**Background**

We are a start-up that picks table-top strawberries under polytunnels. Pickers are scarce and we already have a small crawler that drives the rows. We now need the part that does the picking: a robot arm on a self-contained module that bolts onto the crawler. The first units go to growers for trials, ten modules a year.

**Goals**

- Pick berries of 20 to 50 g on stems 1 to 2 mm thick. Nothing may touch the skin before the berry lies in the basket.
- Reach stems 750 mm from the centre of the arm's base, 300 to 550 mm above the crawler's deck, coming in past leaves from either side.
- Bear 0.75 kg at the tip at full reach for a few seconds, for when a truss snags.
- Succeed when the stem's position is known only to 8 mm either way.
- Run two hours on a charge at a mean of 100 W for the module itself, and recharge in place.

**Constraints**

- The crawler's deck has two rows of M4 bolts, 210 mm apart.
- At most 400 × 520 mm in plan without the arm, and 12 kg in all, so that one person can fit it.
- Feed the crawler's 12 V drive (10 A, XT60 plug) and take its CAN lead (GX12 plug).
- Carry our picking basket: 236 × 140 mm at the foot, 270 × 174 mm over the rim, 108 mm high, 20 N full.
- A stop that anyone can strike cuts drive power to arm and crawler, and freeing it must not restart them. A second, softer halt keeps the arm where it is. The computer stays on in both cases.
- Damp air and drips from leaves and irrigation; no hosing.
- Parts for one module should cost about 9,000 euro, with no large outlay before the first unit.

## Design

**What a pick asks of the arm**

The worst load is 0.75 kg at the fingertips with the arm stretched level. The stems hang 300 to 550 mm above the crawler's deck, so the shoulder belongs near the middle of that band. A frame 300 mm high with the shoulder axis 127 mm above it puts the axis at 427 mm.

The skin must not be touched, which rules out a cup or soft fingers round the berry. The hand holds the stem, cuts above its grip and carries the berry hanging.

**A folding arm, not slides**

A set of straight slides is the simplest to control. From the edge of a 400 mm footprint to 750 mm out is 550 mm of stroke, so a single-stage slide is longer than the module and stands out into the row. A jointed arm folds back over its frame, so I take the jointed one.

Five axes would save a servo, but the tool would then stay in the upright plane through the waist and could not come round a leaf. A roll joint in the forearm makes six.

The upper arm is 300 mm long with the elbow axis 60 mm off its beam. With the forearm folded down alongside, 40 mm stays free between the beams' faces. The forearm is 300 mm, and 243 mm more leads to the fingertips. Stretched, that is √(300² + 60²) + 543 = 849 mm.

**Torque, joint by joint**

Separate motors, reducers, encoders and drivers for every joint would eat the budget. Bought bus servos hold all four. The large one stalls at 10.6 N m and the small one at 4.1 N m; each may give a fifth of that lastingly.

- Shoulder: the payload asks 0.75 × 9.81 × 0.845 = 6.2 N m, and the arm's own weight an estimated 8.4, so 14.6 N m in all. One large servo would stall. Two back to back peak at 21.2 N m and last at 4.2.
- Elbow: 4.0 N m from the payload, about 7.2 in all, against the same pair.
- Wrist pitch, and forearm roll with the wrist bent across: about 2.4 N m against 10.6 peak and 2.1 lasting.
- Wrist roll: about 0.1 N m, from the camera above the axis and the payload 8 mm off it, against 4.1.
- Waist: turning about 1.1 kg m² up to 90°/s in half a second takes 1.1 × 3.14 = 3.5 N m. At that speed, half its no-load speed, the servo still gives about 5.3.

Shoulder, elbow and wrist therefore reach out for seconds and wait folded.

**Keeping the arm's weight off the waist servo**

The tilting moment of 14.6 N m goes into a slewing ring, 120 × 70 × 9 mm, on a ledge in the housing. The waist servo turns the lid through a coupler, whose hole and slot let two dowels slide, so it gives torque and bears no weight.

Forearm roll and wrist roll hang on their servos' own bearings, which saves two bearing sets. At the forearm roll that is about 4 N m of bending, well beyond the 40 N at 10 mm from the horn that the servo's catalogue allows, which is 0.4 N m. Both roll joints must get a bearing that takes the bending, as the waist has; its size, and the load that its weight adds at shoulder and elbow, have to be worked out.

**Forks, beams and sheet**

At ten modules a year, moulds and castings cannot pay. Beams and frame are sawn from T-slot profile, sheet brackets are laser-cut and bent, and guards and housings are printed in nylon powder. Only the elbow head, fingers, coupler and crank need real machining.

Each link fork carries its moment from two cheeks, through the web, to two M5 screws in the beam's end. Half of 14.6 N m twists each side of the 30 mm wide web. In 4.76 mm sheet that gives about 36 MPa of shear; in the 2.28 mm sheet of most other brackets it would give about 147 MPa, beyond what 5052 bears (about 110). So the forks get the thick sheet.

Servo cases and bends vary, so forks and elbow head go on with 0.3 mm of play a side, and stainless shims fill it before the screws are set. Otherwise the screws would pull the cheeks in and load the servos' bearings endways.

**Grip first, then cut, with one servo**

A separate cutter would need another drive at the arm's end. Instead, one small servo turns a crank, and two links move both fingers on a miniature ball rail. Rubber pads stand 0.3 mm ahead of blade and anvil, so the stem is held before it is cut. The pads' ribs mesh and press on the stem alone, which leaves most of the force to the blade.

Servo play of 0.25° at the waist is 3.7 mm at the tips. With 8 mm of uncertainty and half a 2 mm stem, the fingers must open 2 × 12.7 = 25.4 mm. A crank of 12 mm radius turning 75° with 25 mm links moves each finger 14.3 mm, and the pads open 28 mm.

The servo closes on a limit of 0.65 N m. When shut, a finger moves 6.1 mm per radian, so each gets 0.65 / (2 × 0.0061) = 53 N before friction. As the fingers spring it rises, to about 60 after friction. The anvil falls back 0.7 mm toward its heel, so the edge lands tip first and lies flat under load. Each carriage sees about 6.1 N m against 7.3 by catalogue. A snagged truss adds up to 7.4 × 0.099 = 0.7 N m about another axis, so the two have to be worked out together; if they are too much, the closing torque must come down.

**Frame, battery and stops**

The frame's long rails lie 210 mm apart, over the crawler's bolts, which go into the slots underneath. The battery lies lowest. At 12.8 V and 18 Ah it holds 230 Wh. A shelf above it carries computer and power board, and the basket stands on a tray beside the shelf. A panel on the other side has the crawler's two sockets and the charger's.

The bright red button opens both ends of the coils of two relays in series, which feed arm and crawler. A separate switch must be flicked to restart. The black button tells the computer to halt while the arm holds under power. Were it red too, it might be struck in a fright instead of the stop, so bright red is left to the stop.

**Leads through turning joints**

A slip ring costs money and can disturb the data. Three bus leads instead roll in a loop round the waist, in a chamber 15 mm high under the ring, which allows half a turn each way. Two of them go on up the beam under a clip-on cover. Every servo has its own plug. The camera's lead runs outside in open clips.

**Building and servicing it**

The frame goes together from the foot up, and battery and shelf go in before its top is closed. Then follow panel, base, shoulder, elbow, forearm and wrist. The gripper is built on the bench. An arm servo comes out once the parts it joins are unscrewed and its plug is pulled; the wrist pitch servo has two plugs. The waist servo is the slow one, because the leads thread through its cradle and coupler.

**Check against the brief**

- Reach: met. With the hand level it is about 830 mm at both ends of the height band, against 750.
- Approach past leaves: six axes allow it; to be tested among real plants.
- 0.75 kg at full reach: missed, as it overloads the roll joints' bearings. The torque is so far within every servo's peak, over the lasting torque of shoulder, elbow and wrist pitch; for bearings, elbow brake and covers the shoulder has 21.2 − 14.6 = 6.6 N m left. Heating over a shift is to be tested, as are the two roll joints' bearings and the pads' hold on the stem.
- Stem known to 8 mm: to be tested. The opening of 28 mm leaves only 1.3 mm a side for the other joints' play and the arm's bending, which have to be worked out. The camera looks level over the fingers, so the last of the approach relies on an earlier picture.
- Untouched skin, and stems of 1 to 2 mm: to be tested on fruit.
- Two hours at 100 W: to be checked with the brakes in, for what they draw is not in the 100 W and has to be worked out. Without them a new battery lasts 2.3 hours by capacity. Only 30 Wh is left after two hours for driving the crawler and holding the brakes open; 15 W for the brakes would use it all.
- Recharging in place: met, through the charge socket; at 5 A it takes about 18 / 5 = 3.6 hours.
- Plan size: met, 346 × 457 mm with basket and receiver, of 400 × 520.
- Mass: to be weighed with everything in. It is 10.5 kg by estimate so far, and what is still to be added has 1.5 kg to share. Common friction brakes for shoulder and elbow would take about 3 kg by catalogue, hence the pins.
- Crawler's bolts, plugs and basket: met. The rails lie 230 − 20 = 210 mm apart, the sockets are XT60 and GX12, and the tray's floor is 238 × 141 mm for a foot of 236 × 140. The basket's 20 N, 96 mm out, put about 18 MPa into sheet that yields at 193.
- Crawler's 10 A: missed. Its fuse is also 10 A, and blade fuses lastingly bear about three quarters of their rating, so it must become 15 A, with leads to suit. The crawler may drive only with the arm parked: shoulder and elbow at their peaks, crawler and computer would ask 19 + 10 + 6.6 = 36 A of a 30 A battery. The buyer has yet to agree to that.
- Stops: missed. The servos have no brakes, so the arm sinks when power is cut, and its blade with it. Shoulder and elbow need brakes in which, without power, a sprung pin catches a ring that slips at 22 and 11 N m, half as much again as the joints bear now. Their size and place have to be worked out; whether the gears alone hold the wrist has to be tested, as has the built circuit. The halt misses too: stretched, the arm's own 8.4 N m is twice the shoulder's lasting 4.2, so a long halt must set the brakes. The computer stays on in both cases, for its feed doesn't pass the relays.
- Drips: missed. The boards are varnished and the hub board hangs under the deck, but the servos and the camera are not sealed. The camera needs a hood, and the servos above the lid need close covers, which must be on for the heating test. How they close round the turning horns and the plugs has to be worked out.
- Cost: not costed; the parts list has to be priced against the 9,000 euro. Bought servos, stock profile, bent sheet and printed nylon serve it.

Two limits remain. The joints have no hard stops, so software must keep the hand off the frame. The camera's lead allows waist, forearm roll and wrist roll their full ranges singly, not all at once.

The model that follows still lacks the roll bearings, the brakes, the covers for servos and camera, and the crawler's larger fuse. I won't release it until all four are in.

design.py (build123d, millimetres) builds the pieces and their assembly, and ends with product, the parts list, where each made piece names the folder of its shop programs. Its other words: bodies: what moves as one, the first standing still; joins: how the copies of a body hold; joints: a tree, each at 0 in the pose drawn; loops: pins that close a linkage; cables: drawn only; order: each copy with the way it comes from, and how far; show: about six seconds of the product at work; stands: false if it is held, hung or bolted down; mounted: what a wall, door or bench holds; part_of: the larger machine; carries: the load of its use; yearly: how many are made in a year; spec: the ratings, loads, sizes and flows of such a product; drives: what moves each axis; tools: tool points with their payload. Part 1 of 4:

FILE: design.py
"""Harvesting module of a strawberry picking robot: a six-axis servo arm with a stem gripper, on its frame."""
import math
from build123d import *

X, Y, Z = Vector(1, 0, 0), Vector(0, 1, 0), Vector(0, 0, 1)
SIDES = (-1, 1)
STANDING = (Align.CENTER, Align.CENTER, Align.MIN)
HANGING = (Align.CENTER, Align.CENTER, Align.MAX)

# ---- Axes
DECK_Z = 300  # the frame's height
SHOULDER_Z = 127
UPPER_LENGTH = 300
ELBOW_OFFSET = 60
ROLL_X = 200
FOREARM_LENGTH = 300
WRIST_LENGTH = 70
FINGERTIP_X = 173
SHOULDER_ANGLE = -50
ELBOW_ANGLE = 65.5
WRIST_ANGLE = 3
SHOULDER_RANGE = (-113, 101)  # fully back, the upper arm is parked over the holder
ELBOW_RANGE = (-101, 92)
WRIST_RANGE = (-107, 130)
ROLL_RANGE = (-180, 180)

# ---- Stock and holes
SHEET, BEND_R = 2.28, 2.5  # brackets and trays
FORK_SHEET, FORK_BEND_R = 4.76, 6  # carries 14.6 N m from the horns to the beam
ROLL_SHEET, ROLL_BEND_R = 3.42, 4.5
WRIST_BEND_R = 3 * SHEET  # the wrist fork is of 6061-T6, for it is driven on one side only
CLEAR = {2: 2.2, 2.5: 2.7, 3: 3.4, 4: 4.5, 5: 5.5}
CLOSE = {3: 3.2, 5: 5.3}
BOSS_PLAY = 0.1
BORE_CHAMFER = 0.4
PITCH = {2: 0.4, 2.5: 0.45, 3: 0.5, 4: 0.7, 5: 0.8, 6: 1}
SUNK_HEAD = {2.5: 5.6, 4: 9.0}  # ISO 10642
INSERT_SEAT = {2.5: (3.5, 7), 4: (5, 7.5)}  # diameter and depth for a heat-set insert
CLINCH_HOLE = 5.4  # for a self-clinching nut M4
FORK_SCREW, CAPTIVE_WASHER = 8, (6, 0.5)  # with washer and shim, the tip stays 0.55 off the servo's case
SHIM = 0.3  # forks and the elbow head go on with this much play a side; shims, picked to suit, then fill it
LEG_PLAY = 0.15  # a side, in the thin U brackets; their screws spring the legs in
LEAD_IN = 0.8
BRANCH_LEAD, SPUR_LEAD = 3.6, 2  # the three bus leads up the arm, and the spur to each servo
P_CLIP_WIDE, P_CLIP_TAB, P_CLIP_REACH = 8, 2, 4.5
P_CLIP_BORES = {"Bundle clip": 8, "Splice clip": 6, "Lead clip": 4}

# ---- T-slot profile, 20 mm module with 6 mm slots
MODULE = 20
PROFILE_R = 1.5
CORE_D = 4.2
SLOT_MOUTH = 6.2
SLOT_LIP = 1.8
SLOT_WIDE = 11
SLOT_KNEE = 3.4
SLOT_DEPTH = 6.3
SLOT_FLOOR = 5.2
VOID = [(2.6, 6.3), (6.2, 2.7), (8.2, 2.7)]  # a quarter of the hollow in the 20 x 40 beam
END_THREAD = 5
END_TAP = 16
KEY_HOLE = 4.2

# ---- Frame
FRAME_X0 = -212
FRAME_LENGTH = 340
FRAME_WIDTH = 230
RAIL_Y = (FRAME_WIDTH - MODULE) / 2
POST_XS = (FRAME_X0 + MODULE / 2, FRAME_X0 + FRAME_LENGTH - MODULE / 2)
ARM_RAIL_X = 96
CROSS_XS = (POST_XS[0], -ARM_RAIL_X, ARM_RAIL_X, POST_XS[1])
CROSS_LENGTH = FRAME_WIDTH - 2 * MODULE
SHELF_RAIL_LENGTH = FRAME_LENGTH - 2 * MODULE
POST_LENGTH = DECK_Z - 2 * MODULE
SHELF_Z = 138
GUSSET = 28
GUSSET_WALL = 3
GUSSET_HOLE = 18
STRIP_LENGTH = 120
DECK_SHEET, DECK_GAP = 3.04, 0.5  # the shelf is of the same sheet

# ---- Control bay
PANEL_X = -170
PANEL_XS = (-41, 24)
PANEL_SHEET = 5
PANEL_SCREW = 14
STOP_Y = 52
HALT_Y = -41
TOGGLE_Y = -72
LAMP_Y = -88
BUTTON_HOLE = 22.3  # IEC 60947-5-1 panel hole
BUTTON_THREAD = 22
LAMP_THREAD = 8
LAMP_NUT = 2.5
TOGGLE_HOLE = 6.2
COLLAR_D = 42
COLLAR_HIGH = 6
STOP_HEAD_D = 40
HALT_HEAD_D = 36
BARREL_LENGTH = 14
BLOCK_HIGH = 30
TERMINAL_X, TERMINAL_Y = 8, 7
TOGGLE_BUSH, TOGGLE_DEEP = 9, PANEL_SHEET + 15
TRAY_DROP = 24
TRAY_REACH = 46
TRAY_YS = (-80, 82)
TRAY_SCREW_YS = (-25, 15)
DISPLAY_Y = 53
DISPLAY_SIZE = (40, 45)
DISPLAY_HIGH = 14
DISPLAY_SCREW = 16
INSTRUMENT_X = 25
LEAD_HOLE = 10
SWITCH_Y, SWITCH_THREAD = -55, 12
RECEIVER_X = -110
RECEIVER_SIZE = (58, 44, 26)
RECEIVER_SCREW = 35
HOLDER_X = -90
HOLDER_WIDTH = 23
HOLDER_YS = (-15, 40)
HOLDER_HIGH = 63
HOLDER_WALL = 3
HOLDER_SCREW_X = 3
HOLDER_SCREW_YS = (-23, 30)
HOLDER_TOE = 13
HOLDER_HOOK = 8
HOLDER_NOTCH = 8.2
HOLDER_FLOOR = 8
HOLDER_ROOT = 6.5

# ---- Shelf, trays and what they carry
SHELF_XS = (-190, 106)
SHELF_SCREW_XS = (-125, 89)
VENT = (70, 8)
VENT_PITCH = 16
VENTS = 5
TRAY_CORNER = 12
COMPUTER_AT = (42, 0)
COMPUTER_SIZE = (117, 112, 51)
COMPUTER_HOLES = (95, 90)
CONVERTER_AT = (-135, -62)
CONVERTER_SIZE = (60, 44, 22)
CONVERTER_EARS = 72
POWER_AT = (-130, 30)
POWER_SIZE = (110, 120)
POWER_HOLES = (102, 112)
FUSE_AT = (-80, -74)
CHARGE_FUSE_AT = (-29, 78)
SHELF_CLIP_AT = (-29, -62, 0)
FUSE_SIZE = (14, 30, 26)
FUSE_EAR = 20
FUSE_TAB = (7, 10)
BOARD_SHEET = 1.6
BOARD_HOLE = 3.2
BOARD_R = 3
SPACER = 5
SPACER_STUD = 3
BATTERY_X = 5
BATTERY_SIZE = (151, 98, 95)
BATTERY_TERMINAL = (-60, 25)
LEAD_SLOT_X, LEAD_SLOT = BATTERY_X + BATTERY_TERMINAL[0], (20, 166)
BATTERY_SCREW_X = 55
STRAP_WIDTH = 25
STRAP_FOOT = 22
STRAP_SCREW_Y = 65
LIP = 18
FOAM = (24, 80, 3)
BATTERY_END, TONGUE_WIDTH = BATTERY_SIZE[0] / 2 + 0.3, 40
STRAP_TOP = BATTERY_SIZE[2] + FOAM[2] - 1  # squeezes the foam by a third
SOCKET_SIZE = (16, 9)  # XT60 panel socket for the crawler
SOCKET_SCREW = 12.5
OUTLET_X, OUTLET_WIDTH, OUTLET_DROP = -60, 110, 52  # the socket panel, on the far shelf rail
OUTLET_SCREW, OUTLET_ROW, OUTLET_PITCH = 40, -32, 32
SIGNAL_THREAD, CHARGE_THREAD = 12, 16  # GX12 and GX16 panel sockets
TAB = (6.2, 0.8)  # 6.3 mm push-on tabs
RECEPTACLE = (9, 4.5, 15)
POLE, SMALL_POLE = 3.6, 1.25  # half the pitch of XT60 and JST XH

# ---- Basket
BASKET_AT = (-18, -211)
BASKET_TOP = (260, 164)
BASKET_FOOT = (236, 140)
BASKET_HIGH = 108
BASKET_R = 18
BASKET_WALL = 2
BASKET_RIM = 5
REAR_LIP = 100
BASKET_HOLE = 5
BASKET_PITCH = 18
BASKET_ROWS = (22, 33, 44, 55, 66, 77)
HANDLE = (62, 15)

# ---- Servos: Dynamixel XM540 and XM430. The output is +z, the case's front face z = 0, its tail toward -y.
# corner, side and end place the tapped holes in front and back, in the sides and in the tail; socket is (y, z) of the bus sockets.
LARGE = dict(wide=33.5, head=13.75, tail=44.75, deep=44, corner=(13.5, (10.5, -41.5)), side=((-4, -36), (-12, -32)), end=10, socket=(-17, -39),
             horn_d=26, horn=3, boss=10, circle=22, thread=2.5)
SMALL = dict(wide=28.5, head=11.25, tail=35.25, deep=34, corner=(11, (8, -32)), side=((-4, -28), (-11, -23)), end=8, socket=(-16, -29),
             horn_d=20.5, horn=2.3, boss=8, circle=16, thread=2)
CASE_THREAD = 2.5
CASE_TAP = 4.5
CASE_CHAMFER = 2
HORN_GAP = 0.2
BOSS_HIGH = 2
SHAFT_D = 8
SHAFT_DEEP = 4
PLUG = (10, 4.2)  # JST EH, three poles
PLUG_GRIP = 0.05
PLUG_DEEP = 6
PLUG_PROUD = 2.5
PLUG_WINDOW = (13, 7)
PORT_PLUG, PORT_Y = (8, 3.2, 4), -32  # the XM540's external port, PicoBlade with five poles
IDLER_BEARING, IDLER_SCREW = (8, 12, 2.5), 3

# ---- Base and waist
PLATE_FLATS = 204
PLATE_SHEET = 6.35
PLATE_SCREW_YS = (-32, 0, 32)
DECK_SCREW = (40, 87)
PLATE_WINDOW = 114
PORT_AT = (40, 14)
PORT_D = 22
TABLE_SLOT_R, TABLE_SLOT = 85, (18, 6.6)
LID_TOP = 79
LID_D = 122
LID_SHEET = 4.76
LID_GAP = 0.7
HOUSING_TOP_D = 124
HOUSING_SLOPE = 11
HOUSING_FLATS = 130
HOUSING_BORE = 120
LEDGE_BORE = 95
LEDGE_HIGH = 14
FOOT_CIRCLE = 130
RING_D = 120
RING_SPLIT = 95
RING_BORE = 70
RING_HIGH = 9
RING_STEP = 1
RING_OUTER_CIRCLE = 108
RING_INNER_CIRCLE = 82
RING_SCREWS = 6
RING_PLAY = 0.8
RING_Z = LID_TOP - LID_SHEET - RING_STEP - RING_HIGH
CRADLE_D = HOUSING_BORE - 0.6
CRADLE_Z = RING_Z - LEDGE_HIGH - SHEET
CRADLE_SLOT_Y, CRADLE_SLOT = 41, (9, 34)
CRADLE_CLIP_AT = (27, 28, 0)
COUPLER_D = RING_BORE - 0.1
COUPLER_HUB = 33
COUPLER_POCKET = 28
COUPLER_FLANGE = 3.4
COUPLER_FLOOR = 3.5
COUPLER_GAP = 0.5
COUPLER_HIGH = LID_TOP - LID_SHEET - COUPLER_GAP - CRADLE_Z - LARGE["horn"]
DOWEL_D = 5
DOWEL_LENGTH = 8
DOWEL_SEAT = 4.98
DOWEL_RUN = 5.03
DOWEL_R = 28
DOWEL_SLOT = 6
WAIST_LEAD_R, WAIST_LEAD_HOLE = 26, 12
FOOT_X = RING_INNER_CIRCLE / 2 * math.cos(math.radians(45))
FOOT_SCREW_Y = 13.5
BRACKET_HALF = 38
BRACKET_TOE = 37
BRACKET_GAP = 8
BRACKET_CLIP_AT = (LARGE["wide"] / 2 + SHEET, 12, 20)
HUB_X, HUB_SIZE, HUB_HOLES = -30, (96, 86), (87, 77)

# ---- Links
FORK_WEB = 55
FORK_HALF = 15
FORK_HEEL = 4
FORK_SEAT, FORK_MOUTH = LARGE["boss"] + 0.2, 14
SHIM_HEEL, SHIM_REACH = 3, 16
FORK_ANGLES = (-90, -45, 0, 45, 90)
HEAD_HALF = 21
HEAD_BACK = -10
HEAD_LIP = 37
HEAD_WALL = 3.4
HEAD_FLOOR = 6
HEAD_ROOF = 3
HEAD_SIDE = 6
HEAD_CORNER = 4.5
HEAD_KEY_HOLE = 9
HEAD_SPOT_D = 5.2
HEAD_SPOT_DEEP = 1.7
HEAD_JAW = LARGE["wide"] + 2 * SHIM
HEAD_CLIP_AT = (28, 21, -HEAD_HALF)
HEAD_COVER_TAP = 6
UPPER_BEAM, FORE_BEAM = UPPER_LENGTH - HEAD_HALF - FORK_WEB, 130
COVER_FROM = 63
COVER_LENGTH = 200
COVER_GRIP = 0.03
CAP_WALL = 1.6
BARB = 0.6
COVER_PEG_Z = 100
COVER_PEG = 2.5
COVER_NOTCH = 18
HEAD_CAP_XS = (14, 36)
HEAD_CAP_REACH = 26
HEAD_CAP_DROP = 11
PAIR_CAP_TOP = 26
PAIR_CAP_DROP = 10
WRIST_CAP_LENGTH = 17
WRIST_CAP_DROP = 9
WRIST_CAP_CROWN = 4.5
ROLL_LEG = 40
ROLL_SCREW_XS = (-31, -17)
ROLL_WEB_HALF = 17
MOUNT_YS, MOUNT_LEG = (-15, 42), 50
MOUNT_CLIP_AT = (0, 27, 0)
WRIST_FORK_LOW, WRIST_WEB_LOW = 9.4, 11  # cut back, so that the wrist reaches 130 degrees down
CLIP_BASE = (30, 20, 1.5)
CLIP_LOOP = 10
CLIP_STAND = 12
CLIP_Y = -7.5
ELBOW_CLIP_STAND = 5
CAMERA_LEAD = 4
FORE_CLIP_X = 78
ELBOW_CLIP_Z = 290
ELBOW_CLIP_BASE = 16
TIE_X = 126
RAIL_TIE_X, RAIL_TIE_EYE = -127, 5
WRIST_CLIP_AT = (273, -13)  # a little back, clear of the fork's swing

# ---- Gripper, measured from the wrist roll horn
GRIP_SERVO_X, GRIP_WEB_HALF = 44.5, 13
GRIP_CHEEK = [(7, -13), (14, -22), (28, -22), (32, -26), (43, -26), (43, 33), (10, 33), (7, 30), (7, 13)]
BODY_HALF = 52
BODY_HIGH = 20.5
BODY_ROOM = 45
BODY_WALL = 2.4
BODY_BACK = 3
FACE_X = 84
HUMP_HALF = 16
HUMP_FOOT = 28
HUMP_TOPS = (37.5, 31)
FACE_SCREW = (48.5, 14)
FACE_PEG, FACE_PEG_Y = (3, 4.5), 47.5
FACE_PEG_SLOT, FACE_HOLE = 4.4, 3.1  # the far peg's slot and the coarse screw holes take up the printed body's scatter
SIDE_WINDOW = [(50, 7), (57, 7), (64, -13), (55, -13)]
CRANK_R = 12
LINK_LENGTH = 25
CRANK_SHUT = 130
CRANK_SWING = 75
CRANK_D = 32
CRANK_HUB_D = 20.5
CRANK_HUB = 4.2
CRANK_DISC = 5
CRANK_GRIP = 6.2
CRANK_SPOT_D = 4.2
PIN_D = 3
PIN_LENGTH = 8
PIN_PROUD = 3.5
PIN_SEAT = 2.98
PIN_RUN = 3.03
LINK_WIDE = 7.6
LINK_SHEET = 3.04
LINK_ROOM = 4.4
EYE_CHAMFER = 0.5
SLOT_SPARE = 0.3
CRANK_X = GRIP_SERVO_X + SMALL["horn"]
LINK_X = CRANK_X + CRANK_HUB + CRANK_DISC + LINK_ROOM / 2
RAIL_SIZE, RAIL_SCREW_YS = (9, 89, 6.5), (-30, -10, 10, 30)  # MGN9 rail
CARRIAGE, CARRIAGE_HOLES = (20, 28.9, 10), (15, 10)  # MGN9C carriage
CARRIER = (20, 19.05, 12.7)  # 3/4 x 1/2 inch flat bar
RAIL_X, RAIL_Z = LINK_X + LINK_ROOM / 2 + CARRIER[0] / 2, SHEET - BODY_HIGH
FINGER_Z = RAIL_Z + CARRIAGE[2] + CARRIER[2]
FINGER_HIGH = 6.35
FINGER_SHANK = 9
FINGER_TIP = 6.5
FINGER_NECK = 3.5
PAD, PAD_SQUEEZE = (34, 6, 3), 0.3  # each pad stands this far ahead of its blade or anvil
PAD_RIBS, RIB_PITCH, RIB_HIGH, RIB_CREST, RIB_ROOT = 3, 2, 1.5, 0.6, 1
FINGER_Y = PAD[2] - PAD_SQUEEZE
BLADE_LENGTH = 32
BLADE_SHEET = 0.61
BLADE_SET = 1  # the slots in the blade take up this much regrinding
BLADE_BACK = FINGER_Y + FINGER_TIP
BLADE_BEVEL = 20
ANVIL_SHEET = 2
ANVIL_RELIEF = 0.7  # at its heel, for the fingers spring apart at their tips
SHIM_SHEET = 0.91
BLADE_SCREWS = (-26, -14)
BLADE_SCREW_Y = FINGER_Y + FINGER_TIP / 2
STEM_X = 169
STEM_D = 1.6
STEM_LENGTH = 33
BERRY_D = 37
BERRY_LENGTH = 46
SENSOR_AT = (-30, -16)
SENSOR_REACH = 26
SENSOR_TOE, SENSOR_DIP = 25, 17  # aimed at the middle of a berry that hangs from the pads
SENSOR_ARM = (9, 12.5)
SENSOR_THREAD = 6
SENSOR_SCREW_Y = 10
SENSOR_RISE = 6
SENSOR_PAD = 5
SENSOR_HALF = 6.5
CAMERA_SIZE = (25, 90, 25)  # RealSense D435: two M3, 45 apart
CAMERA_X = 41
CAMERA_Z = 67.5
CAMERA_SCREW_Y = 22.5
CAMERA_PLUG_Y = -39
POST_HIGH = 15
CAMERA_PLATE = 3
CAMERA_FOOT = 4
CAMERA_BRACKET_HALF = 27
CAMERA_BRACKET_TOP = 81
CAMERA_NOTCH = (11, 69.5)
CAMERA_FOOT_HALVES = (18, 15)
CAMERA_HEEL = 5
CAMERA_RIB_YS = (-13, 0, 13)
CAMERA_RIB = (7, 2)
CAMERA_POST_X, CAMERA_FOOT_Z = GRIP_SERVO_X + SMALL["side"][1][0], SMALL["tail"] + POST_HIGH


def slide_at(angle):
    """How far a carriage stands from the middle at that crank angle."""
    a = math.radians(angle)
    return CRANK_R * math.cos(a) + math.sqrt(LINK_LENGTH ** 2 - (CRANK_R * math.sin(a)) ** 2)


CARRIAGE_Y = slide_at(CRANK_SHUT)
FINGER_TRAVEL = slide_at(CRANK_SHUT - CRANK_SWING) - CARRIAGE_Y


# ---- Patterns and features that the pieces share

def ring_of(circle, count, start=0, z=0):
    return [(circle / 2 * math.cos(math.radians(start + 360 * k / count)), circle / 2 * math.sin(math.radians(start + 360 * k / count)), z) for k in range(count)]


def corners_of(size, z=0, at=(0, 0)):
    return [(at[0] + a * size[0] / 2, at[1] + b * size[1] / 2, z) for a in SIDES for b in SIDES]


def holes(spots, along, d, depth):
    """Round holes from these points into the piece that is being built."""
    with Locations(*[Location(Plane(spot, z_dir=along)) for spot in spots]):
        Cylinder(d / 2, depth, align=STANDING, mode=Mode.SUBTRACT)


def countersinks(spots, along, thread):
    with Locations(*[Location(Plane(spot, z_dir=along)) for spot in spots]):
        Cone(SUNK_HEAD[thread] / 2, CLEAR[thread] / 2, (SUNK_HEAD[thread] - CLEAR[thread]) / 2, align=STANDING, mode=Mode.SUBTRACT)


def block(xs, ys, zs, mode=Mode.ADD):
    with Locations((min(xs), min(ys), min(zs))):
        Box(abs(xs[1] - xs[0]), abs(ys[1] - ys[0]), abs(zs[1] - zs[0]), align=(Align.MIN,) * 3, mode=mode)


def outline(plane, points):
    """A closed sketch through points (u, v) or (u, v, corner radius)."""
    area = sum(a[0] * b[1] - a[1] * b[0] for a, b in zip(points, points[1:] + points[:1]))
    with BuildSketch(plane) as sketch:
        Polygon(*[p[:2] for p in (points if area > 0 else points[::-1])], align=None)
        for p in points:
            if len(p) > 2 and p[2]:
                fillet(sketch.vertices().sort_by_distance((p[0], p[1], 0))[0], p[2])
    return sketch.sketch


def panel(plane, us, vs, r=0):
    return outline(plane, [(us[0], vs[0], r), (us[1], vs[0], r), (us[1], vs[1], r), (us[0], vs[1], r)])


def bend(at, out, up, width, thick=SHEET, radius=BEND_R):
    """A square bend that starts at the end of a flat, on its inner face, and turns from out to up."""
    with BuildSketch(Plane(at, x_dir=out, z_dir=out.cross(up))) as arc:
        with Locations((0, radius)):
            Circle(radius + thick)
            Circle(radius, mode=Mode.SUBTRACT)
            Rectangle(radius + thick, radius + thick, align=(Align.MIN, Align.MAX), mode=Mode.INTERSECT)
    extrude(arc.sketch, width / 2, both=True)


def lip(at, out, width, high=LIP):
    """An edge of a tray, bent up."""
    bend(at, out, Z, width)
    face = Plane(Vector(at) + out * BEND_R, x_dir=Z.cross(out), z_dir=out)
    extrude(outline(face, [(-width / 2, BEND_R), (width / 2, BEND_R), (width / 2, high, 4), (-width / 2, high, 4)]), SHEET)


def across_y(y):
    """A sketch plane for (x, z), extruded toward -y from there."""
    return Plane.XZ.offset(-y)


def turned(points):
    """The body of revolution about z through points (radius, z)."""
    revolve(outline(Plane.XZ, points), Axis.Z)


def hexagon(flats, z0, z1, mode=Mode.ADD):
    with BuildSketch(Plane.XY.offset(z0)) as sketch:
        RegularPolygon(flats / 2, 6, major_radius=False)
    extrude(sketch.sketch, z1 - z0, mode=mode)


def profile_section(cells):
    """T-slot profile, 20 along x and 20 a cell along y."""
    half = [(SLOT_MOUTH / 2, 0), (SLOT_MOUTH / 2, SLOT_LIP), (SLOT_WIDE / 2, SLOT_LIP), (SLOT_WIDE / 2, SLOT_KNEE), (SLOT_FLOOR / 2, SLOT_DEPTH)]
    slot = half + [(-u, v) for u, v in reversed(half)]
    cores = [(k - (cells - 1) / 2) * MODULE for k in range(cells)]
    mouths = [Location((side * MODULE / 2, y), side * 90) for side in SIDES for y in cores] + [Location((0, side * cells * MODULE / 2), 90 + side * 90) for side in SIDES]
    with BuildSketch() as section:
        RectangleRounded(MODULE, cells * MODULE, PROFILE_R)
        with Locations(*mouths):
            Polygon(*slot, align=None, mode=Mode.SUBTRACT)
        with Locations(*[(0, y) for y in cores]):
            Circle(CORE_D / 2, mode=Mode.SUBTRACT)
        if cells == 2:
            right = [(u, -v) for u, v in VOID] + VOID[::-1]
            Polygon(*right, *[(-u, -v) for u, v in right], align=None, mode=Mode.SUBTRACT)
    return section.sketch


def end_taps(cells, length, ends):
    """Where the cores of a profile are tapped: (point, direction)."""
    return [((0, (k - (cells - 1) / 2) * MODULE, end * length), Z * (1 - 2 * end)) for end in ends for k in range(cells)]


def profile(cells, length, ends=(), keys=(), key_depth=MODULE):
    """A length of profile with M5 in the cores at these ends, and cross holes for a peg or for the key of a blind joint."""
    with BuildPart() as part:
        extrude(profile_section(cells), length)
        for spot, along in end_taps(cells, length, ends):
            holes([spot], along, END_THREAD, END_TAP)
        if keys:
            holes([(-MODULE / 2, 0, z) for z in keys], X, KEY_HOLE, key_depth)
    return part.part


# ---- Frame

LONG_RAIL_KEYS, POST_KEYS = [x - FRAME_X0 for x in CROSS_XS], [SHELF_Z - MODULE / 2 - MODULE]


def make_long_rail():
    return profile(1, FRAME_LENGTH, keys=LONG_RAIL_KEYS)


def make_cross_rail():
    return profile(1, CROSS_LENGTH, ends=(0, 1))


def make_shelf_rail():
    return profile(1, SHELF_RAIL_LENGTH, ends=(0, 1))


def make_post():
    return profile(1, POST_LENGTH, keys=POST_KEYS)


DECK_SCREWS = corners_of((2 * DECK_SCREW[0], 2 * DECK_SCREW[1]))
HUB_SCREWS = corners_of(HUB_HOLES, at=(HUB_X, 0))


def make_deck():
    """Closes the bay under the arm, flush with the rails. The hub board hangs under it, out of the drip and with its fuses in reach."""
    with BuildPart() as part:
        with BuildSketch():
            RectangleRounded(2 * (ARM_RAIL_X - MODULE / 2 - DECK_GAP), CROSS_LENGTH - 2 * DECK_GAP, 2)
        extrude(amount=DECK_SHEET)
        holes(DECK_SCREWS, Z, CLEAR[5], DECK_SHEET)
        holes([(*PORT_AT, 0)], Z, PORT_D, DECK_SHEET)  # the bus leads
        holes(HUB_SCREWS, Z, 3, DECK_SHEET)
    return part.part


PANEL_END_SCREWS = corners_of((2 * PANEL_SCREW, 2 * RAIL_Y))
PANEL_SIDE_SCREWS = [(POST_XS[0] - PANEL_X, (STOP_Y + HALT_Y) / 2 + side * (STOP_Y - HALT_Y) / 4, 0) for side in SIDES]
PANEL_SCREWS = PANEL_END_SCREWS + PANEL_SIDE_SCREWS


def make_control_panel():
    """Lies on three rails, to bear a palm's blow on the stop buttons."""
    with BuildPart() as part:
        extrude(panel(Plane.XY, PANEL_XS, (-FRAME_WIDTH / 2, FRAME_WIDTH / 2), 3), PANEL_SHEET)
        holes(PANEL_SCREWS, Z, CLEAR[4] + 0.5, PANEL_SHEET)
        holes([(0, STOP_Y, 0), (0, HALT_Y, 0)], Z, BUTTON_HOLE, PANEL_SHEET)
        holes([(0, TOGGLE_Y, 0)], Z, TOGGLE_HOLE, PANEL_SHEET)
        holes([(0, LAMP_Y, 0)], Z, LAMP_THREAD + 0.2, PANEL_SHEET)
    return part.part


DISPLAY_SCREWS = [(-INSTRUMENT_X, DISPLAY_Y + side * DISPLAY_SCREW, 0) for side in SIDES]


def make_instrument_tray():
    """An angle on the side of the arm's rail; its floor carries the display and the main switch."""
    flat = -SHEET - BEND_R
    with BuildPart() as part:
        extrude(outline(Plane.XY, [(flat, TRAY_YS[0]), (flat, TRAY_YS[1]), (-TRAY_REACH, TRAY_YS[1], 4), (-TRAY_REACH, TRAY_YS[0], 4)]), SHEET)
        lip((flat, sum(TRAY_YS) / 2, SHEET), X, TRAY_YS[1] - TRAY_YS[0], TRAY_DROP - SHEET - 2)
        holes([(0, y, TRAY_DROP - MODULE / 2) for y in TRAY_SCREW_YS], -X, CLEAR[4], SHEET)
        holes(DISPLAY_SCREWS, Z, CLEAR[3], SHEET)
        holes([(-INSTRUMENT_X, DISPLAY_Y, 0)], Z, LEAD_HOLE, SHEET)
        holes([(-INSTRUMENT_X, SWITCH_Y, 0)], Z, SWITCH_THREAD + 0.3, SHEET)
    return part.part


SHELF_SCREWS = [(x, side * RAIL_Y, 0) for side in SIDES for x in SHELF_SCREW_XS]
COMPUTER_SCREWS = corners_of(COMPUTER_HOLES, at=COMPUTER_AT)
POWER_SCREWS = corners_of(POWER_HOLES, at=POWER_AT)
CONVERTER_SCREWS = [(CONVERTER_AT[0] + side * CONVERTER_EARS / 2, CONVERTER_AT[1], 0) for side in SIDES]
FUSE_SCREWS = [(FUSE_AT[0], FUSE_AT[1] + FUSE_EAR, 0), (CHARGE_FUSE_AT[0], CHARGE_FUSE_AT[1] - FUSE_EAR, 0)]
SHELF_TAPS = POWER_SCREWS + CONVERTER_SCREWS + FUSE_SCREWS + [SHELF_CLIP_AT]


def make_shelf():
    with BuildPart() as part:
        with BuildSketch():
            with Locations((sum(SHELF_XS) / 2, 0)):
                RectangleRounded(SHELF_XS[1] - SHELF_XS[0], FRAME_WIDTH, 4)
            with Locations((LEAD_SLOT_X, 0)):
                SlotOverall(LEAD_SLOT[1], LEAD_SLOT[0], rotation=90, mode=Mode.SUBTRACT)
            with Locations(COMPUTER_AT):
                with GridLocations(VENT_PITCH, 0, VENTS, 1):
                    SlotOverall(*VENT, rotation=90, mode=Mode.SUBTRACT)  # air for the computer
        extrude(amount=DECK_SHEET)
        holes(SHELF_SCREWS, Z, CLEAR[4], DECK_SHEET)
        holes(COMPUTER_SCREWS, Z, CLEAR[3], DECK_SHEET)
        holes(SHELF_TAPS, Z, 3, DECK_SHEET)
    return part.part


def make_basket_tray():
    """Reaches out from the shelf; a lip on each side keeps the basket in place, clear of the top rail."""
    half, front = BASKET_FOOT[0] / 2 + 1, BASKET_AT[1] - BASKET_FOOT[1] / 2 - 1
    back, x, rear = BASKET_AT[1] + BASKET_FOOT[1] / 2, BASKET_AT[0], MODULE / 2 - RAIL_Y
    cut, neck, tab, relief = TRAY_CORNER, half - TRAY_CORNER / 3, REAR_LIP / 2, 2 * SHEET
    side_points = lambda s: [(x + s * (half - cut), front), (x + s * half, front + cut), (x + s * half, back), (x + s * neck, back + cut / 2), (x + s * neck, rear, 4),
                             (x + s * (tab + relief), rear, 4), (x + s * (tab + relief), back - relief, 1.5), (x + s * tab, back - relief, 1.5), (x + s * tab, back)]
    with BuildPart() as part:
        extrude(outline(Plane.XY, side_points(1) + side_points(-1)[::-1]), SHEET)
        lip((x, front, SHEET), -Y, 2 * (half - cut))
        lip((x, back, SHEET), Y, REAR_LIP)
        for side in SIDES:
            lip((x + side * half, (front + cut + back) / 2, SHEET), X * side, back - front - cut)
        holes([p for p in SHELF_SCREWS if p[1] < 0], Z, CLEAR[4], SHEET)
    return part.part


BATTERY_SCREWS = corners_of((2 * BATTERY_SCREW_X, 2 * RAIL_Y))
STRAP_SCREWS = [(0, side * STRAP_SCREW_Y, 0) for side in SIDES]
STOP_SCREWS = [(BATTERY_END + GUSSET_HOLE, 0, 0)]


def make_battery_tray():
    """The battery stands between a lip and a screwed stop; with stop and strap off, it slides out toward +x."""
    end, lips, wing = BATTERY_END, BATTERY_SIZE[1] / 2, BATTERY_END - TRAY_CORNER
    half = [(end + GUSSET, TONGUE_WIDTH / 2, 4), (wing, lips + TRAY_CORNER), (wing, FRAME_WIDTH / 2, 4), (-wing, FRAME_WIDTH / 2, 4), (-wing, lips + TRAY_CORNER), (-end, lips)]
    with BuildPart() as part:
        extrude(outline(Plane.XY, half + [(p[0], -p[1], *p[2:]) for p in reversed(half)]), SHEET)
        lip((-end, 0, SHEET), -X, 2 * lips)
        holes(BATTERY_SCREWS, Z, CLEAR[4], SHEET)
        holes(STRAP_SCREWS + STOP_SCREWS, Z, CLINCH_HOLE, SHEET)
    return part.part


OUTLET_SCREWS = [(side * OUTLET_SCREW, 0, 0) for side in SIDES]
CHARGE_AT, SIGNAL_AT, SOCKET_AT = [(k * OUTLET_PITCH, OUTLET_ROW, 0) for k in (-1, 0, 1)]
SOCKET_SCREWS = [(SOCKET_AT[0] + side * SOCKET_SCREW, OUTLET_ROW, 0) for side in SIDES]


def make_socket_panel():
    """Hangs on the outside of the far shelf rail. Its sockets face the open: charger, the crawler's CAN lead and the crawler's supply."""
    with BuildPart() as part:
        extrude(panel(Plane.XY, (-OUTLET_WIDTH / 2, OUTLET_WIDTH / 2), (-OUTLET_DROP, MODULE / 2), 4), SHEET)
        with BuildSketch():
            with Locations(SOCKET_AT):
                RectangleRounded(SOCKET_SIZE[0] + 0.6, SOCKET_SIZE[1] + 0.6, 1)
        extrude(amount=SHEET, mode=Mode.SUBTRACT)
        holes(OUTLET_SCREWS, Z, CLEAR[4], SHEET)
        holes(SOCKET_SCREWS, Z, CLEAR[2.5], SHEET)
        holes([SIGNAL_AT], Z, SIGNAL_THREAD + 0.3, SHEET)
        holes([CHARGE_AT], Z, CHARGE_THREAD + 0.3, SHEET)
    return part.part


def make_battery_strap():
    """A hat over the battery, screwed to the tray."""
    half, top = BATTERY_SIZE[1] / 2 + 0.3, STRAP_TOP
    across = (-STRAP_WIDTH / 2, STRAP_WIDTH / 2)
    with BuildPart() as part:
        block(across, (BEND_R - half, half - BEND_R), (top, top + SHEET))
        for s in SIDES:
            toe = half + SHEET + BEND_R
            bend((0, s * (half - BEND_R), top), Y * s, -Z, STRAP_WIDTH)
            block(across, (s * half, s * (half + SHEET)), (SHEET + BEND_R, top - BEND_R))
            bend((0, s * toe, SHEET), -Y * s, Z, STRAP_WIDTH)
            extrude(outline(Plane.XY, [(across[0], s * toe), (across[1], s * toe), (across[1], s * (half + STRAP_FOOT), 4), (across[0], s * (half + STRAP_FOOT), 4)]), SHEET)
        holes(STRAP_SCREWS, Z, CLEAR[4], SHEET)
    return part.part


def make_holder():
    """The upright holder beside the base; the parked upper arm lies on its near wall. Its walls thicken toward the foot."""
    half, floor, flare = HOLDER_WIDTH / 2, HOLDER_FLOOR, HOLDER_ROOT - HOLDER_WALL
    near, far = HOLDER_YS
    side_view = [(near - HOLDER_TOE, 0), (far + flare, 0), (far + flare, floor), (far, HOLDER_HIGH, 1), (far - HOLDER_WALL, HOLDER_HIGH, 1), (far - HOLDER_WALL, floor, 0.8),
                 (near + HOLDER_WALL, floor, 2), (near + HOLDER_WALL, HOLDER_HIGH - HOLDER_HOOK), (near + 2 * HOLDER_WALL, HOLDER_HIGH - HOLDER_HOOK / 2, 1),
                 (near + 2 * HOLDER_WALL, HOLDER_HIGH, 1), (near, HOLDER_HIGH, 1), (near - flare, floor, 1.5), (near - HOLDER_TOE, floor, 1)]
    with BuildPart() as part:
        extrude(outline(Plane.YZ, side_view), half, both=True)
        holes([(HOLDER_SCREW_X, y, 0) for y in HOLDER_SCREW_YS], Z, CLEAR[3], floor)
        for y in PLATE_SCREW_YS[1:]:  # notches round the base plate's screws
            holes([(-ARM_RAIL_X - HOLDER_X, y, 0)], Z, HOLDER_NOTCH, floor)
            block((-half, -ARM_RAIL_X - HOLDER_X), (y - HOLDER_NOTCH / 2, y + HOLDER_NOTCH / 2), (0, floor), Mode.SUBTRACT)
    return part.part


def bare_board(size, pattern):
    with BuildPart() as part:
        with BuildSketch():
            RectangleRounded(*size, BOARD_R)
        extrude(amount=BOARD_SHEET)
        holes(corners_of(pattern), Z, BOARD_HOLE, BOARD_SHEET)
    return part.part


def make_power_board():
    return bare_board(POWER_SIZE, POWER_HOLES)


def make_hub_board():
    return bare_board(HUB_SIZE, HUB_HOLES)


# ---- Base and waist

PLATE_SCREWS = [(side * ARM_RAIL_X, y, 0) for side in SIDES for y in PLATE_SCREW_YS]
HOUSING_SCREWS = ring_of(FOOT_CIRCLE, 8, 22.5)
HOLDER_SCREWS = [(HOLDER_X + HOLDER_SCREW_X, y, 0) for y in HOLDER_SCREW_YS]
RING_OUTER_SCREWS = ring_of(RING_OUTER_CIRCLE, RING_SCREWS, 30)
LEDGE_SCREWS = ring_of(RING_OUTER_CIRCLE, RING_SCREWS)
RING_INNER_SCREWS = ring_of(RING_INNER_CIRCLE, 4, 45)
FOOT_SCREWS = corners_of((2 * FOOT_X, 2 * FOOT_SCREW_Y))
DOWELS = ring_of(2 * DOWEL_R, 2, 90)
CRADLE_SCREWS = [(x, side * LARGE["corner"][0], SHEET) for x in LARGE["corner"][1] for side in SIDES]


def make_base_plate():
    with BuildPart() as part:
        with BuildSketch() as plan:
            RegularPolygon(PLATE_FLATS / 2, 8, major_radius=False, rotation=22.5)
            fillet(plan.vertices(), 6)
            with PolarLocations(TABLE_SLOT_R, 4, 45):
                SlotOverall(*TABLE_SLOT, mode=Mode.SUBTRACT)  # for M6, where the arm is bolted to a table
        extrude(amount=PLATE_SHEET)
        holes([(0, 0, 0)], Z, PLATE_WINDOW, PLATE_SHEET)  # the waist servo hangs down into it
        holes(PLATE_SCREWS + HOUSING_SCREWS, Z, CLEAR[4], PLATE_SHEET)
        countersinks(HOUSING_SCREWS, Z, 4)
        holes(DECK_SCREWS, Z, CLEAR[5], PLATE_SHEET)
        holes(HOLDER_SCREWS, Z, 3, PLATE_SHEET)
    return part.part


def make_housing():
    """A cone cut by eight flats. The ledge inside has the slewing ring on top and the cradle underneath; its bore is the standing wall of the leads' chamber."""
    top, ledge = LID_TOP - LID_SHEET - LID_GAP - PLATE_SHEET, RING_Z - PLATE_SHEET
    foot = HOUSING_TOP_D / 2 + top * math.tan(math.radians(HOUSING_SLOPE))
    under, seat = ledge - LEDGE_HIGH, (RING_D + RING_PLAY) / 2
    with BuildPart() as part:
        turned([(HOUSING_BORE / 2, BORE_CHAMFER), (HOUSING_BORE / 2 + BORE_CHAMFER, 0), (foot, 0), (HOUSING_TOP_D / 2, top, 0.5), (seat + BORE_CHAMFER, top), (seat, top - BORE_CHAMFER), (seat, ledge),
                (LEDGE_BORE / 2, ledge, 1), (LEDGE_BORE / 2, under), (HOUSING_BORE / 2, under)])
        with BuildSketch():
            RegularPolygon(HOUSING_FLATS / 2, 8, major_radius=False, rotation=22.5)
        extrude(amount=top, mode=Mode.INTERSECT)
        holes(HOUSING_SCREWS, Z, *INSERT_SEAT[4])
        holes([(x, y, ledge) for x, y, _ in RING_OUTER_SCREWS], -Z, *INSERT_SEAT[4])
        holes([(x, y, under) for x, y, _ in LEDGE_SCREWS], Z, *INSERT_SEAT[4])
    return part.part


def make_waist_cradle():
    """The waist servo hangs under it. It is the floor of the leads' chamber, and they come up through its slot."""
    with BuildPart() as part:
        with BuildSketch():
            Circle(CRADLE_D / 2)
            with Locations((0, CRADLE_SLOT_Y)):
                SlotOverall(CRADLE_SLOT[1], CRADLE_SLOT[0], mode=Mode.SUBTRACT)
        extrude(amount=SHEET)
        holes([(0, 0, 0)], Z, LARGE["horn_d"] + 1, SHEET)
        holes(LEDGE_SCREWS, Z, CLEAR[4], SHEET)
        holes([CRADLE_CLIP_AT], Z, 3, SHEET)
        holes(CRADLE_SCREWS, -Z, CLEAR[2.5], SHEET)
        countersinks(CRADLE_SCREWS, -Z, 2.5)
    return part.part


def dowel_slot():
    with BuildSketch() as slot:
        with Locations(DOWELS[1]):
            SlotOverall(DOWEL_SLOT, DOWEL_RUN, rotation=90)
    return slot.sketch


def make_waist_coupler():
    """Its rim centres the waist servo in the slewing ring. The lid's two dowels slide in a hole and a slot, so the servo gives torque and bears no weight.
    The bus leads roll between its hub and the housing's ledge."""
    bore, under = (LARGE["boss"] + BOSS_PLAY) / 2, COUPLER_HIGH - COUPLER_FLANGE
    with BuildPart() as part:
        turned([(bore + BORE_CHAMFER, 0), (COUPLER_HUB / 2, 0), (COUPLER_HUB / 2, under, 0.4), (COUPLER_D / 2, under), (COUPLER_D / 2, COUPLER_HIGH - BORE_CHAMFER), (COUPLER_D / 2 - BORE_CHAMFER, COUPLER_HIGH),
                (COUPLER_POCKET / 2, COUPLER_HIGH), (COUPLER_POCKET / 2, COUPLER_FLOOR, 0.4), (bore, COUPLER_FLOOR), (bore, BORE_CHAMFER)])
        holes(ring_of(LARGE["circle"], 8), Z, CLEAR[2.5], COUPLER_FLOOR)
        holes(DOWELS[:1], Z, DOWEL_RUN, COUPLER_HIGH)
        extrude(dowel_slot(), COUPLER_HIGH, mode=Mode.SUBTRACT)
        holes([(WAIST_LEAD_R, 0, 0)], Z, WAIST_LEAD_HOLE + 1, COUPLER_HIGH)
    return part.part


def make_lid():
    with BuildPart() as part:
        Cylinder(LID_D / 2, LID_SHEET, align=STANDING)
        holes(RING_INNER_SCREWS, Z, CLEAR[4], LID_SHEET)
        holes(FOOT_SCREWS, Z, 3, LID_SHEET)
        holes(DOWELS, Z, DOWEL_SEAT, LID_SHEET)
        holes([(WAIST_LEAD_R, 0, 0)], Z, WAIST_LEAD_HOLE, LID_SHEET)
    return part.part


PAIR_YS = [side * (LARGE["deep"] + z) for side in SIDES for z in LARGE["side"][1]]  # case holes of two servos back to back
BRACKET_SCREWS = [(LARGE["wide"] / 2 + SHEET, y, SHOULDER_Z - LID_TOP + z) for y in PAIR_YS for z in LARGE["side"][0]]


def make_shoulder_bracket():
    """An angle on each side of the shoulder servos, open in the middle for their plugs."""
    face, axis, knee = LARGE["wide"] / 2, SHOULDER_Z - LID_TOP, SHEET + BEND_R
    window = axis + LARGE["socket"][0] + PLUG_WINDOW[0] / 2
    with BuildPart() as part:
        extrude(outline(Plane.YZ.offset(face), [(-BRACKET_HALF, knee), (-BRACKET_GAP, knee), (-BRACKET_GAP, window, 1.5), (BRACKET_GAP, window, 1.5), (BRACKET_GAP, knee),
                                                (BRACKET_HALF, knee), (BRACKET_HALF, axis + 1, 4), (-BRACKET_HALF, axis + 1, 4)]), SHEET)
        for s in SIDES:
            bend((face + knee, s * (BRACKET_HALF + BRACKET_GAP) / 2, SHEET), -X, Z, BRACKET_HALF - BRACKET_GAP)
            extrude(outline(Plane.XY, [(face + knee, s * BRACKET_GAP), (BRACKET_TOE, s * BRACKET_GAP, 2), (BRACKET_TOE, s * BRACKET_HALF, 4), (face + knee, s * BRACKET_HALF)]), SHEET)
        holes(BRACKET_SCREWS, -X, CLEAR[2.5], SHEET)
        holes([BRACKET_CLIP_AT], -X, 3, SHEET)
        holes([p for p in RING_INNER_SCREWS if p[0] > 0], Z, CLEAR[4], SHEET)
        holes([p for p in FOOT_SCREWS if p[0] > 0], Z, CLEAR[3], SHEET)
    return part.part


# ---- Links

PAIR_HALF, WRIST_HALF = LARGE["deep"] + LARGE["horn"] + SHIM, LARGE["deep"] / 2 + LARGE["horn"] + SHIM  # to the inside of the cheeks


def fork_screws(y):
    """Five horn screws in a cheek, on the side of the web."""
    return [(LARGE["circle"] / 2 * math.sin(math.radians(a)), y, LARGE["circle"] / 2 * math.cos(math.radians(a))) for a in FORK_ANGLES]


def cheek(y, thick, end, low=FORK_HALF):
    """A fork's cheek up to z = end. Its flared heel leads the horn's boss into a round seat, which centres the fork and stops it."""
    edge = [(FORK_HALF, end)] if low == FORK_HALF else [(FORK_HALF, 10, 8), (low, end - 4, 8), (low, end)]
    heel = [(FORK_SEAT / 2, 0), (FORK_MOUTH / 2, -FORK_HEEL, 1.5), (FORK_HALF, -FORK_HEEL, 3)]
    extrude(outline(across_y(y), [(-FORK_HALF, end), *[(-p[0], *p[1:]) for p in reversed(heel)], *heel, *edge]), thick)
    holes([(0, y, 0)], -Y, FORK_SEAT, thick)
    holes(fork_screws(y), -Y, CLEAR[2.5], thick)


def make_horn_shim():
    """Slides in between horn and cheek, so that the fork puts no end load on the servo's bearings. It is held by the end toward the web."""
    side = LARGE["horn_d"] / 2 + 0.5
    half = [(FORK_SEAT / 2, 0), (FORK_MOUTH / 2, -SHIM_HEEL, 1), (side, -SHIM_HEEL, 1), (side, SHIM_REACH, 3)]
    with BuildPart() as part:
        extrude(outline(Plane.XY, half + [(-p[0], *p[1:]) for p in reversed(half)]), SHIM)
        holes([(0, 0, 0)], Z, FORK_SEAT, SHIM)
        holes([(x, z, 0) for x, _, z in fork_screws(0)], Z, CLEAR[2.5] + 0.2, SHIM)
    return part.part


def make_link_fork():
    """Shoulder and elbow: from the two horns to the end of the beam."""
    web, flat = FORK_WEB - FORK_SHEET, PAIR_HALF - FORK_BEND_R
    with BuildPart() as part:
        block((-FORK_HALF, FORK_HALF), (-flat, flat), (web, FORK_WEB))
        for s in SIDES:
            bend((0, s * flat, web), Y * s, -Z, 2 * FORK_HALF, FORK_SHEET, FORK_BEND_R)
            cheek(s * PAIR_HALF + FORK_SHEET * (s > 0), FORK_SHEET, web - FORK_BEND_R)
        holes([(0, s * MODULE / 2, web) for s in SIDES], Z, CLOSE[5], FORK_SHEET)
    return part.part


UPPER_BEAM_PEGS = [COVER_FROM + COVER_PEG_Z - FORK_WEB]


def make_upper_beam():
    return profile(2, UPPER_BEAM, ends=(0, 1), keys=UPPER_BEAM_PEGS, key_depth=COVER_PEG)


def make_forearm_beam():
    return profile(2, FORE_BEAM, ends=(0,))


HEAD_SEAT = ELBOW_OFFSET - LARGE["tail"]
HEAD_TAIL_SCREWS = [(HEAD_SEAT - HEAD_WALL, y, s * LARGE["end"]) for y in PAIR_YS for s in SIDES]
HEAD_LIP_X = ELBOW_OFFSET + LARGE["side"][0][1]
HEAD_COVER_SCREWS = [(HEAD_BACK, s * (LARGE["deep"] - HEAD_SIDE / 2), 0) for s in SIDES]
HEAD_POCKET = ((HEAD_SIDE - LARGE["deep"], LARGE["deep"] - HEAD_SIDE), (HEAD_FLOOR - HEAD_HALF, HEAD_HALF - HEAD_ROOF))


def make_elbow_head():
    """Sits on the beam's end and grips the tails of the two elbow servos."""
    wide, jaw = (-LARGE["deep"], LARGE["deep"]), HEAD_JAW / 2
    with BuildPart() as part:
        block((HEAD_BACK, HEAD_LIP), wide, (-HEAD_HALF, HEAD_HALF))
        block((HEAD_SEAT, HEAD_LIP), wide, (-jaw, jaw), Mode.SUBTRACT)
        chamfer(part.edges().filter_by(Axis.Y).group_by(Axis.X)[-1].sort_by(Axis.Z)[1:3], LEAD_IN)
        holes([HEAD_CLIP_AT], Z, 3, HEAD_HALF - jaw)
        extrude(panel(Plane.YZ.offset(HEAD_BACK), *HEAD_POCKET, HEAD_CORNER), HEAD_SEAT - HEAD_WALL - HEAD_BACK, mode=Mode.SUBTRACT)
        holes(HEAD_TAIL_SCREWS, X, CLEAR[2.5], HEAD_WALL)
        holes(HEAD_COVER_SCREWS, X, 2.5, HEAD_COVER_TAP)
        holes([(0, s * MODULE / 2, -HEAD_HALF) for s in SIDES], Z, CLOSE[5], HEAD_FLOOR)
        holes([(0, s * MODULE / 2, HEAD_HALF) for s in SIDES], -Z, HEAD_KEY_HOLE, HEAD_ROOF)  # for the key
        for s in SIDES:
            spots = [(HEAD_LIP_X, y, s * HEAD_HALF) for y in PAIR_YS]
            holes(spots, -Z * s, CLEAR[2.5], HEAD_HALF - jaw)
            holes(spots, -Z * s, HEAD_SPOT_D, HEAD_SPOT_DEEP)
    return part.part


def make_head_shim():
    """Fills the play between a lip of the elbow head and one servo; x = 0 is the row of lip screws."""
    with BuildPart() as part:
        extrude(panel(Plane.XY, (HEAD_SEAT + CASE_CHAMFER - HEAD_LIP_X, HEAD_LIP - HEAD_LIP_X), (1 - LARGE["deep"] / 2, LARGE["deep"] / 2 - 1), 1), SHIM)
        holes([(0, LARGE["deep"] / 2 + z, 0) for z in LARGE["side"][1]], Z, CLEAR[3], SHIM)
    return part.part


def make_head_cover():
    with BuildPart() as part:
        with BuildSketch():
            RectangleRounded(2 * LARGE["deep"], 2 * HEAD_HALF, 2)
        extrude(amount=SHEET)
        holes([(y, z, 0) for _, y, z in HEAD_COVER_SCREWS], Z, CLEAR[2.5], SHEET)
    return part.part

def make_arm_cover():
    """Clips over the back of the upper beam and keeps two bus leads in its slot. A peg stops it from sliding."""
    back, side, slot = -MODULE / 2, MODULE - COVER_GRIP, -SLOT_MOUTH / 2
    half = [(back - CAP_WALL, side + CAP_WALL, 2.5), (0, side + CAP_WALL, 0.6), (0, side + 0.2), (slot + 1.2, side - BARB), (slot, side - BARB), (slot, side), (back, side, 0.9)]
    with BuildPart() as part:
        extrude(outline(Plane.XY, half + [(p[0], -p[1], *p[2:]) for p in reversed(half)]), COVER_LENGTH)
        for z in (0, COVER_LENGTH - COVER_NOTCH):  # where the leads enter and leave
            block((slot - 1, 0), (side - BARB, side + CAP_WALL), (z, z + COVER_NOTCH), Mode.SUBTRACT)
        with Locations(Location(Plane((back, 0, COVER_PEG_Z), z_dir=X))):
            Cone(KEY_HOLE / 2 - 0.25, KEY_HOLE / 2 - 0.6, COVER_PEG, align=STANDING)
    return part.part


def make_pair_cap():
    """Guards the ends of two servos that stand back to back; drawn in the coordinates of the pair."""
    side, head, c = LARGE["wide"] / 2, LARGE["head"], CASE_CHAMFER
    with BuildPart() as part:
        extrude(outline(Plane.XY, [(side - PAIR_CAP_TOP, head), (side - c, head), (side, head - c), (side, head - PAIR_CAP_DROP), (side + CAP_WALL, head - PAIR_CAP_DROP, 0.6),
                                   (side + CAP_WALL, head + CAP_WALL, 4), (side - PAIR_CAP_TOP, head + CAP_WALL, 0.6)]), LARGE["deep"], both=True)
    return part.part


def make_head_cap():
    """Guards a top edge of the elbow head and covers a lip screw."""
    with BuildPart() as part:
        extrude(outline(Plane.YZ, [(0, 0), (HEAD_CAP_REACH, 0), (HEAD_CAP_REACH, CAP_WALL, 0.6), (-CAP_WALL, CAP_WALL, 2.2), (-CAP_WALL, -HEAD_CAP_DROP, 0.6), (0, -HEAD_CAP_DROP)]),
                (HEAD_CAP_XS[1] - HEAD_CAP_XS[0]) / 2, both=True)
    return part.part


def make_wrist_cap():
    side, c = SMALL["wide"] / 2, CASE_CHAMFER
    half = [(side - c, 0), (side, -c), (side, -WRIST_CAP_DROP), (side + CAP_WALL, -WRIST_CAP_DROP, 0.6), (side + CAP_WALL, WRIST_CAP_CROWN, 4)]
    with BuildPart() as part:
        extrude(outline(Plane.YZ, half + [(-p[0], *p[1:]) for p in reversed(half)]), WRIST_CAP_LENGTH)
    return part.part


def clip(base, stand, loop_at):
    """A pad that is bonded on, with a sprung loop for the camera lead along x."""
    bore, wall = CAMERA_LEAD + 0.3, 1.3
    with BuildPart() as part:
        with BuildSketch():
            RectangleRounded(*base[:2], 2)
        extrude(amount=base[2])
        with BuildSketch(Plane.YZ.offset(loop_at[0])):
            with Locations((loop_at[1], stand)):
                Circle(bore / 2 + wall)
                Rectangle(bore, stand, align=(Align.CENTER, Align.MAX))
                Circle(bore / 2, mode=Mode.SUBTRACT)
                Rectangle(0.75 * CAMERA_LEAD, bore, align=(Align.CENTER, Align.MIN), mode=Mode.SUBTRACT)
        extrude(amount=CLIP_LOOP)
    return part.part


def make_cable_clip():
    return clip(CLIP_BASE, CLIP_STAND, (-CLIP_LOOP, CLIP_Y))


def make_elbow_clip():
    return clip((ELBOW_CLIP_BASE, ELBOW_CLIP_BASE, CLIP_BASE[2]), ELBOW_CLIP_STAND, (-CLIP_LOOP / 2, 0))


def horn_screws(servo, x, count=8, start=0):
    return [(x, u, v) for u, v, _ in ring_of(servo["circle"], count, start)]


ROLL_HALF = MODULE + LEG_PLAY


def make_roll_bracket():
    """From the forearm beam's side slots to the roll horn, whose face is x = 0."""
    thick, flat, half = ROLL_SHEET, ROLL_HALF - ROLL_BEND_R, MODULE / 2
    quarter = [(flat, half), (flat - 1, half), (half - 1, ROLL_WEB_HALF, 6)]
    right = [(p[0], -p[1], *p[2:]) for p in quarter[::-1]] + quarter
    with BuildPart() as part:
        extrude(outline(Plane.YZ.offset(-thick), right + [(-p[0], -p[1], *p[2:]) for p in right]), thick)
        for s in SIDES:
            face, knee = s * ROLL_HALF + thick * (s > 0), -thick - ROLL_BEND_R
            bend((-thick, s * flat, 0), Y * s, -X, MODULE, thick, ROLL_BEND_R)
            extrude(outline(across_y(face), [(knee, -half), (knee, half), (-ROLL_LEG, half, 4), (-ROLL_LEG, -half, 4)]), thick)
            holes([(x, face, 0) for x in ROLL_SCREW_XS], -Y, CLEAR[4], thick)
        holes([(0, 0, 0)], -X, LARGE["boss"] + 0.2, thick)
        holes(horn_screws(LARGE, 0), -X, CLEAR[2.5], thick)
    return part.part


MOUNT_X, MOUNT_HALF = FOREARM_LENGTH - LARGE["tail"], LARGE["wide"] / 2 + LEG_PLAY
MOUNT_TAIL_SCREWS = [(-SHEET, -LARGE["deep"] / 2 - z, s * LARGE["end"]) for z in LARGE["side"][1] for s in SIDES]
MOUNT_LEG_SCREWS = [(ROLL_X - z - MOUNT_X, -y) for y in LARGE["side"][0] for z in LARGE["side"][1]]


def make_wrist_mount():
    """Ties the tail of the pitch servo, at x = 0, to both sides of the roll servo."""
    half = MOUNT_HALF
    plug_x, plug_y = ROLL_X - LARGE["socket"][1] - MOUNT_X, -LARGE["socket"][0]
    with BuildPart() as part:
        block((-SHEET, 0), MOUNT_YS, (BEND_R - half, half - BEND_R))
        for s in SIDES:
            leg = Plane.XY.offset(s * half - SHEET * (s < 0))
            bend((-SHEET, sum(MOUNT_YS) / 2, s * (half - BEND_R)), Z * s, -X, MOUNT_YS[1] - MOUNT_YS[0])
            extrude(outline(leg, [(-SHEET - BEND_R, MOUNT_YS[0]), (-SHEET - BEND_R, MOUNT_YS[1]), (-MOUNT_LEG, MOUNT_YS[1], 4), (-MOUNT_LEG, MOUNT_YS[0], 4)]), SHEET)
            extrude(panel(leg, (plug_x - PLUG_WINDOW[1] / 2, plug_x + PLUG_WINDOW[1] / 2), (plug_y - PLUG_WINDOW[0] / 2, plug_y + PLUG_WINDOW[0] / 2), 1.2), SHEET, mode=Mode.SUBTRACT)
            holes([(x, y, s * half) for x, y in MOUNT_LEG_SCREWS], Z * s, CLEAR[2.5], SHEET)
        holes(MOUNT_TAIL_SCREWS, X, CLEAR[2.5], SHEET)
        holes([MOUNT_CLIP_AT], -X, 3, SHEET)
    return part.part


WRIST_WEB = WRIST_LENGTH - SMALL["horn"] - SMALL["deep"]
WRIST_WEB_SCREWS = [(x, s * SMALL["corner"][0], WRIST_WEB - SHEET) for x in SMALL["corner"][1] for s in SIDES]


def make_wrist_fork():
    """Rides on the pitch horn and the idler. Its web and tab carry the back of the wrist roll servo."""
    web, flat, tab = WRIST_WEB - SHEET, WRIST_HALF - WRIST_BEND_R, SMALL["wide"] / 2 + 0.5
    half = [(WRIST_WEB_LOW, tab - 1), (WRIST_FORK_LOW, flat - 1), (WRIST_FORK_LOW, flat), (-FORK_HALF, flat), (-FORK_HALF, tab, 3), (-SMALL["tail"] - 0.4, tab, 3)]
    with BuildPart() as part:
        extrude(outline(Plane.XY.offset(web), half + [(p[0], -p[1], *p[2:]) for p in reversed(half)]), SHEET)
        for s in SIDES:
            bend(((WRIST_FORK_LOW - FORK_HALF) / 2, s * flat, web), Y * s, -Z, WRIST_FORK_LOW + FORK_HALF, SHEET, WRIST_BEND_R)
            cheek(s * WRIST_HALF + SHEET * (s > 0), SHEET, web - WRIST_BEND_R, WRIST_FORK_LOW)
        holes(WRIST_WEB_SCREWS, Z, CLEAR[2.5], SHEET)
    return part.part


# ---- Gripper

GRIP_CHEEK_SCREWS = [(GRIP_SERVO_X + z, -y) for y in SMALL["side"][0] for z in SMALL["side"][1]]
BODY_SCREWS = [(GRIP_SERVO_X + BODY_BACK, s * SMALL["corner"][0], -y) for y in SMALL["corner"][1] for s in SIDES]
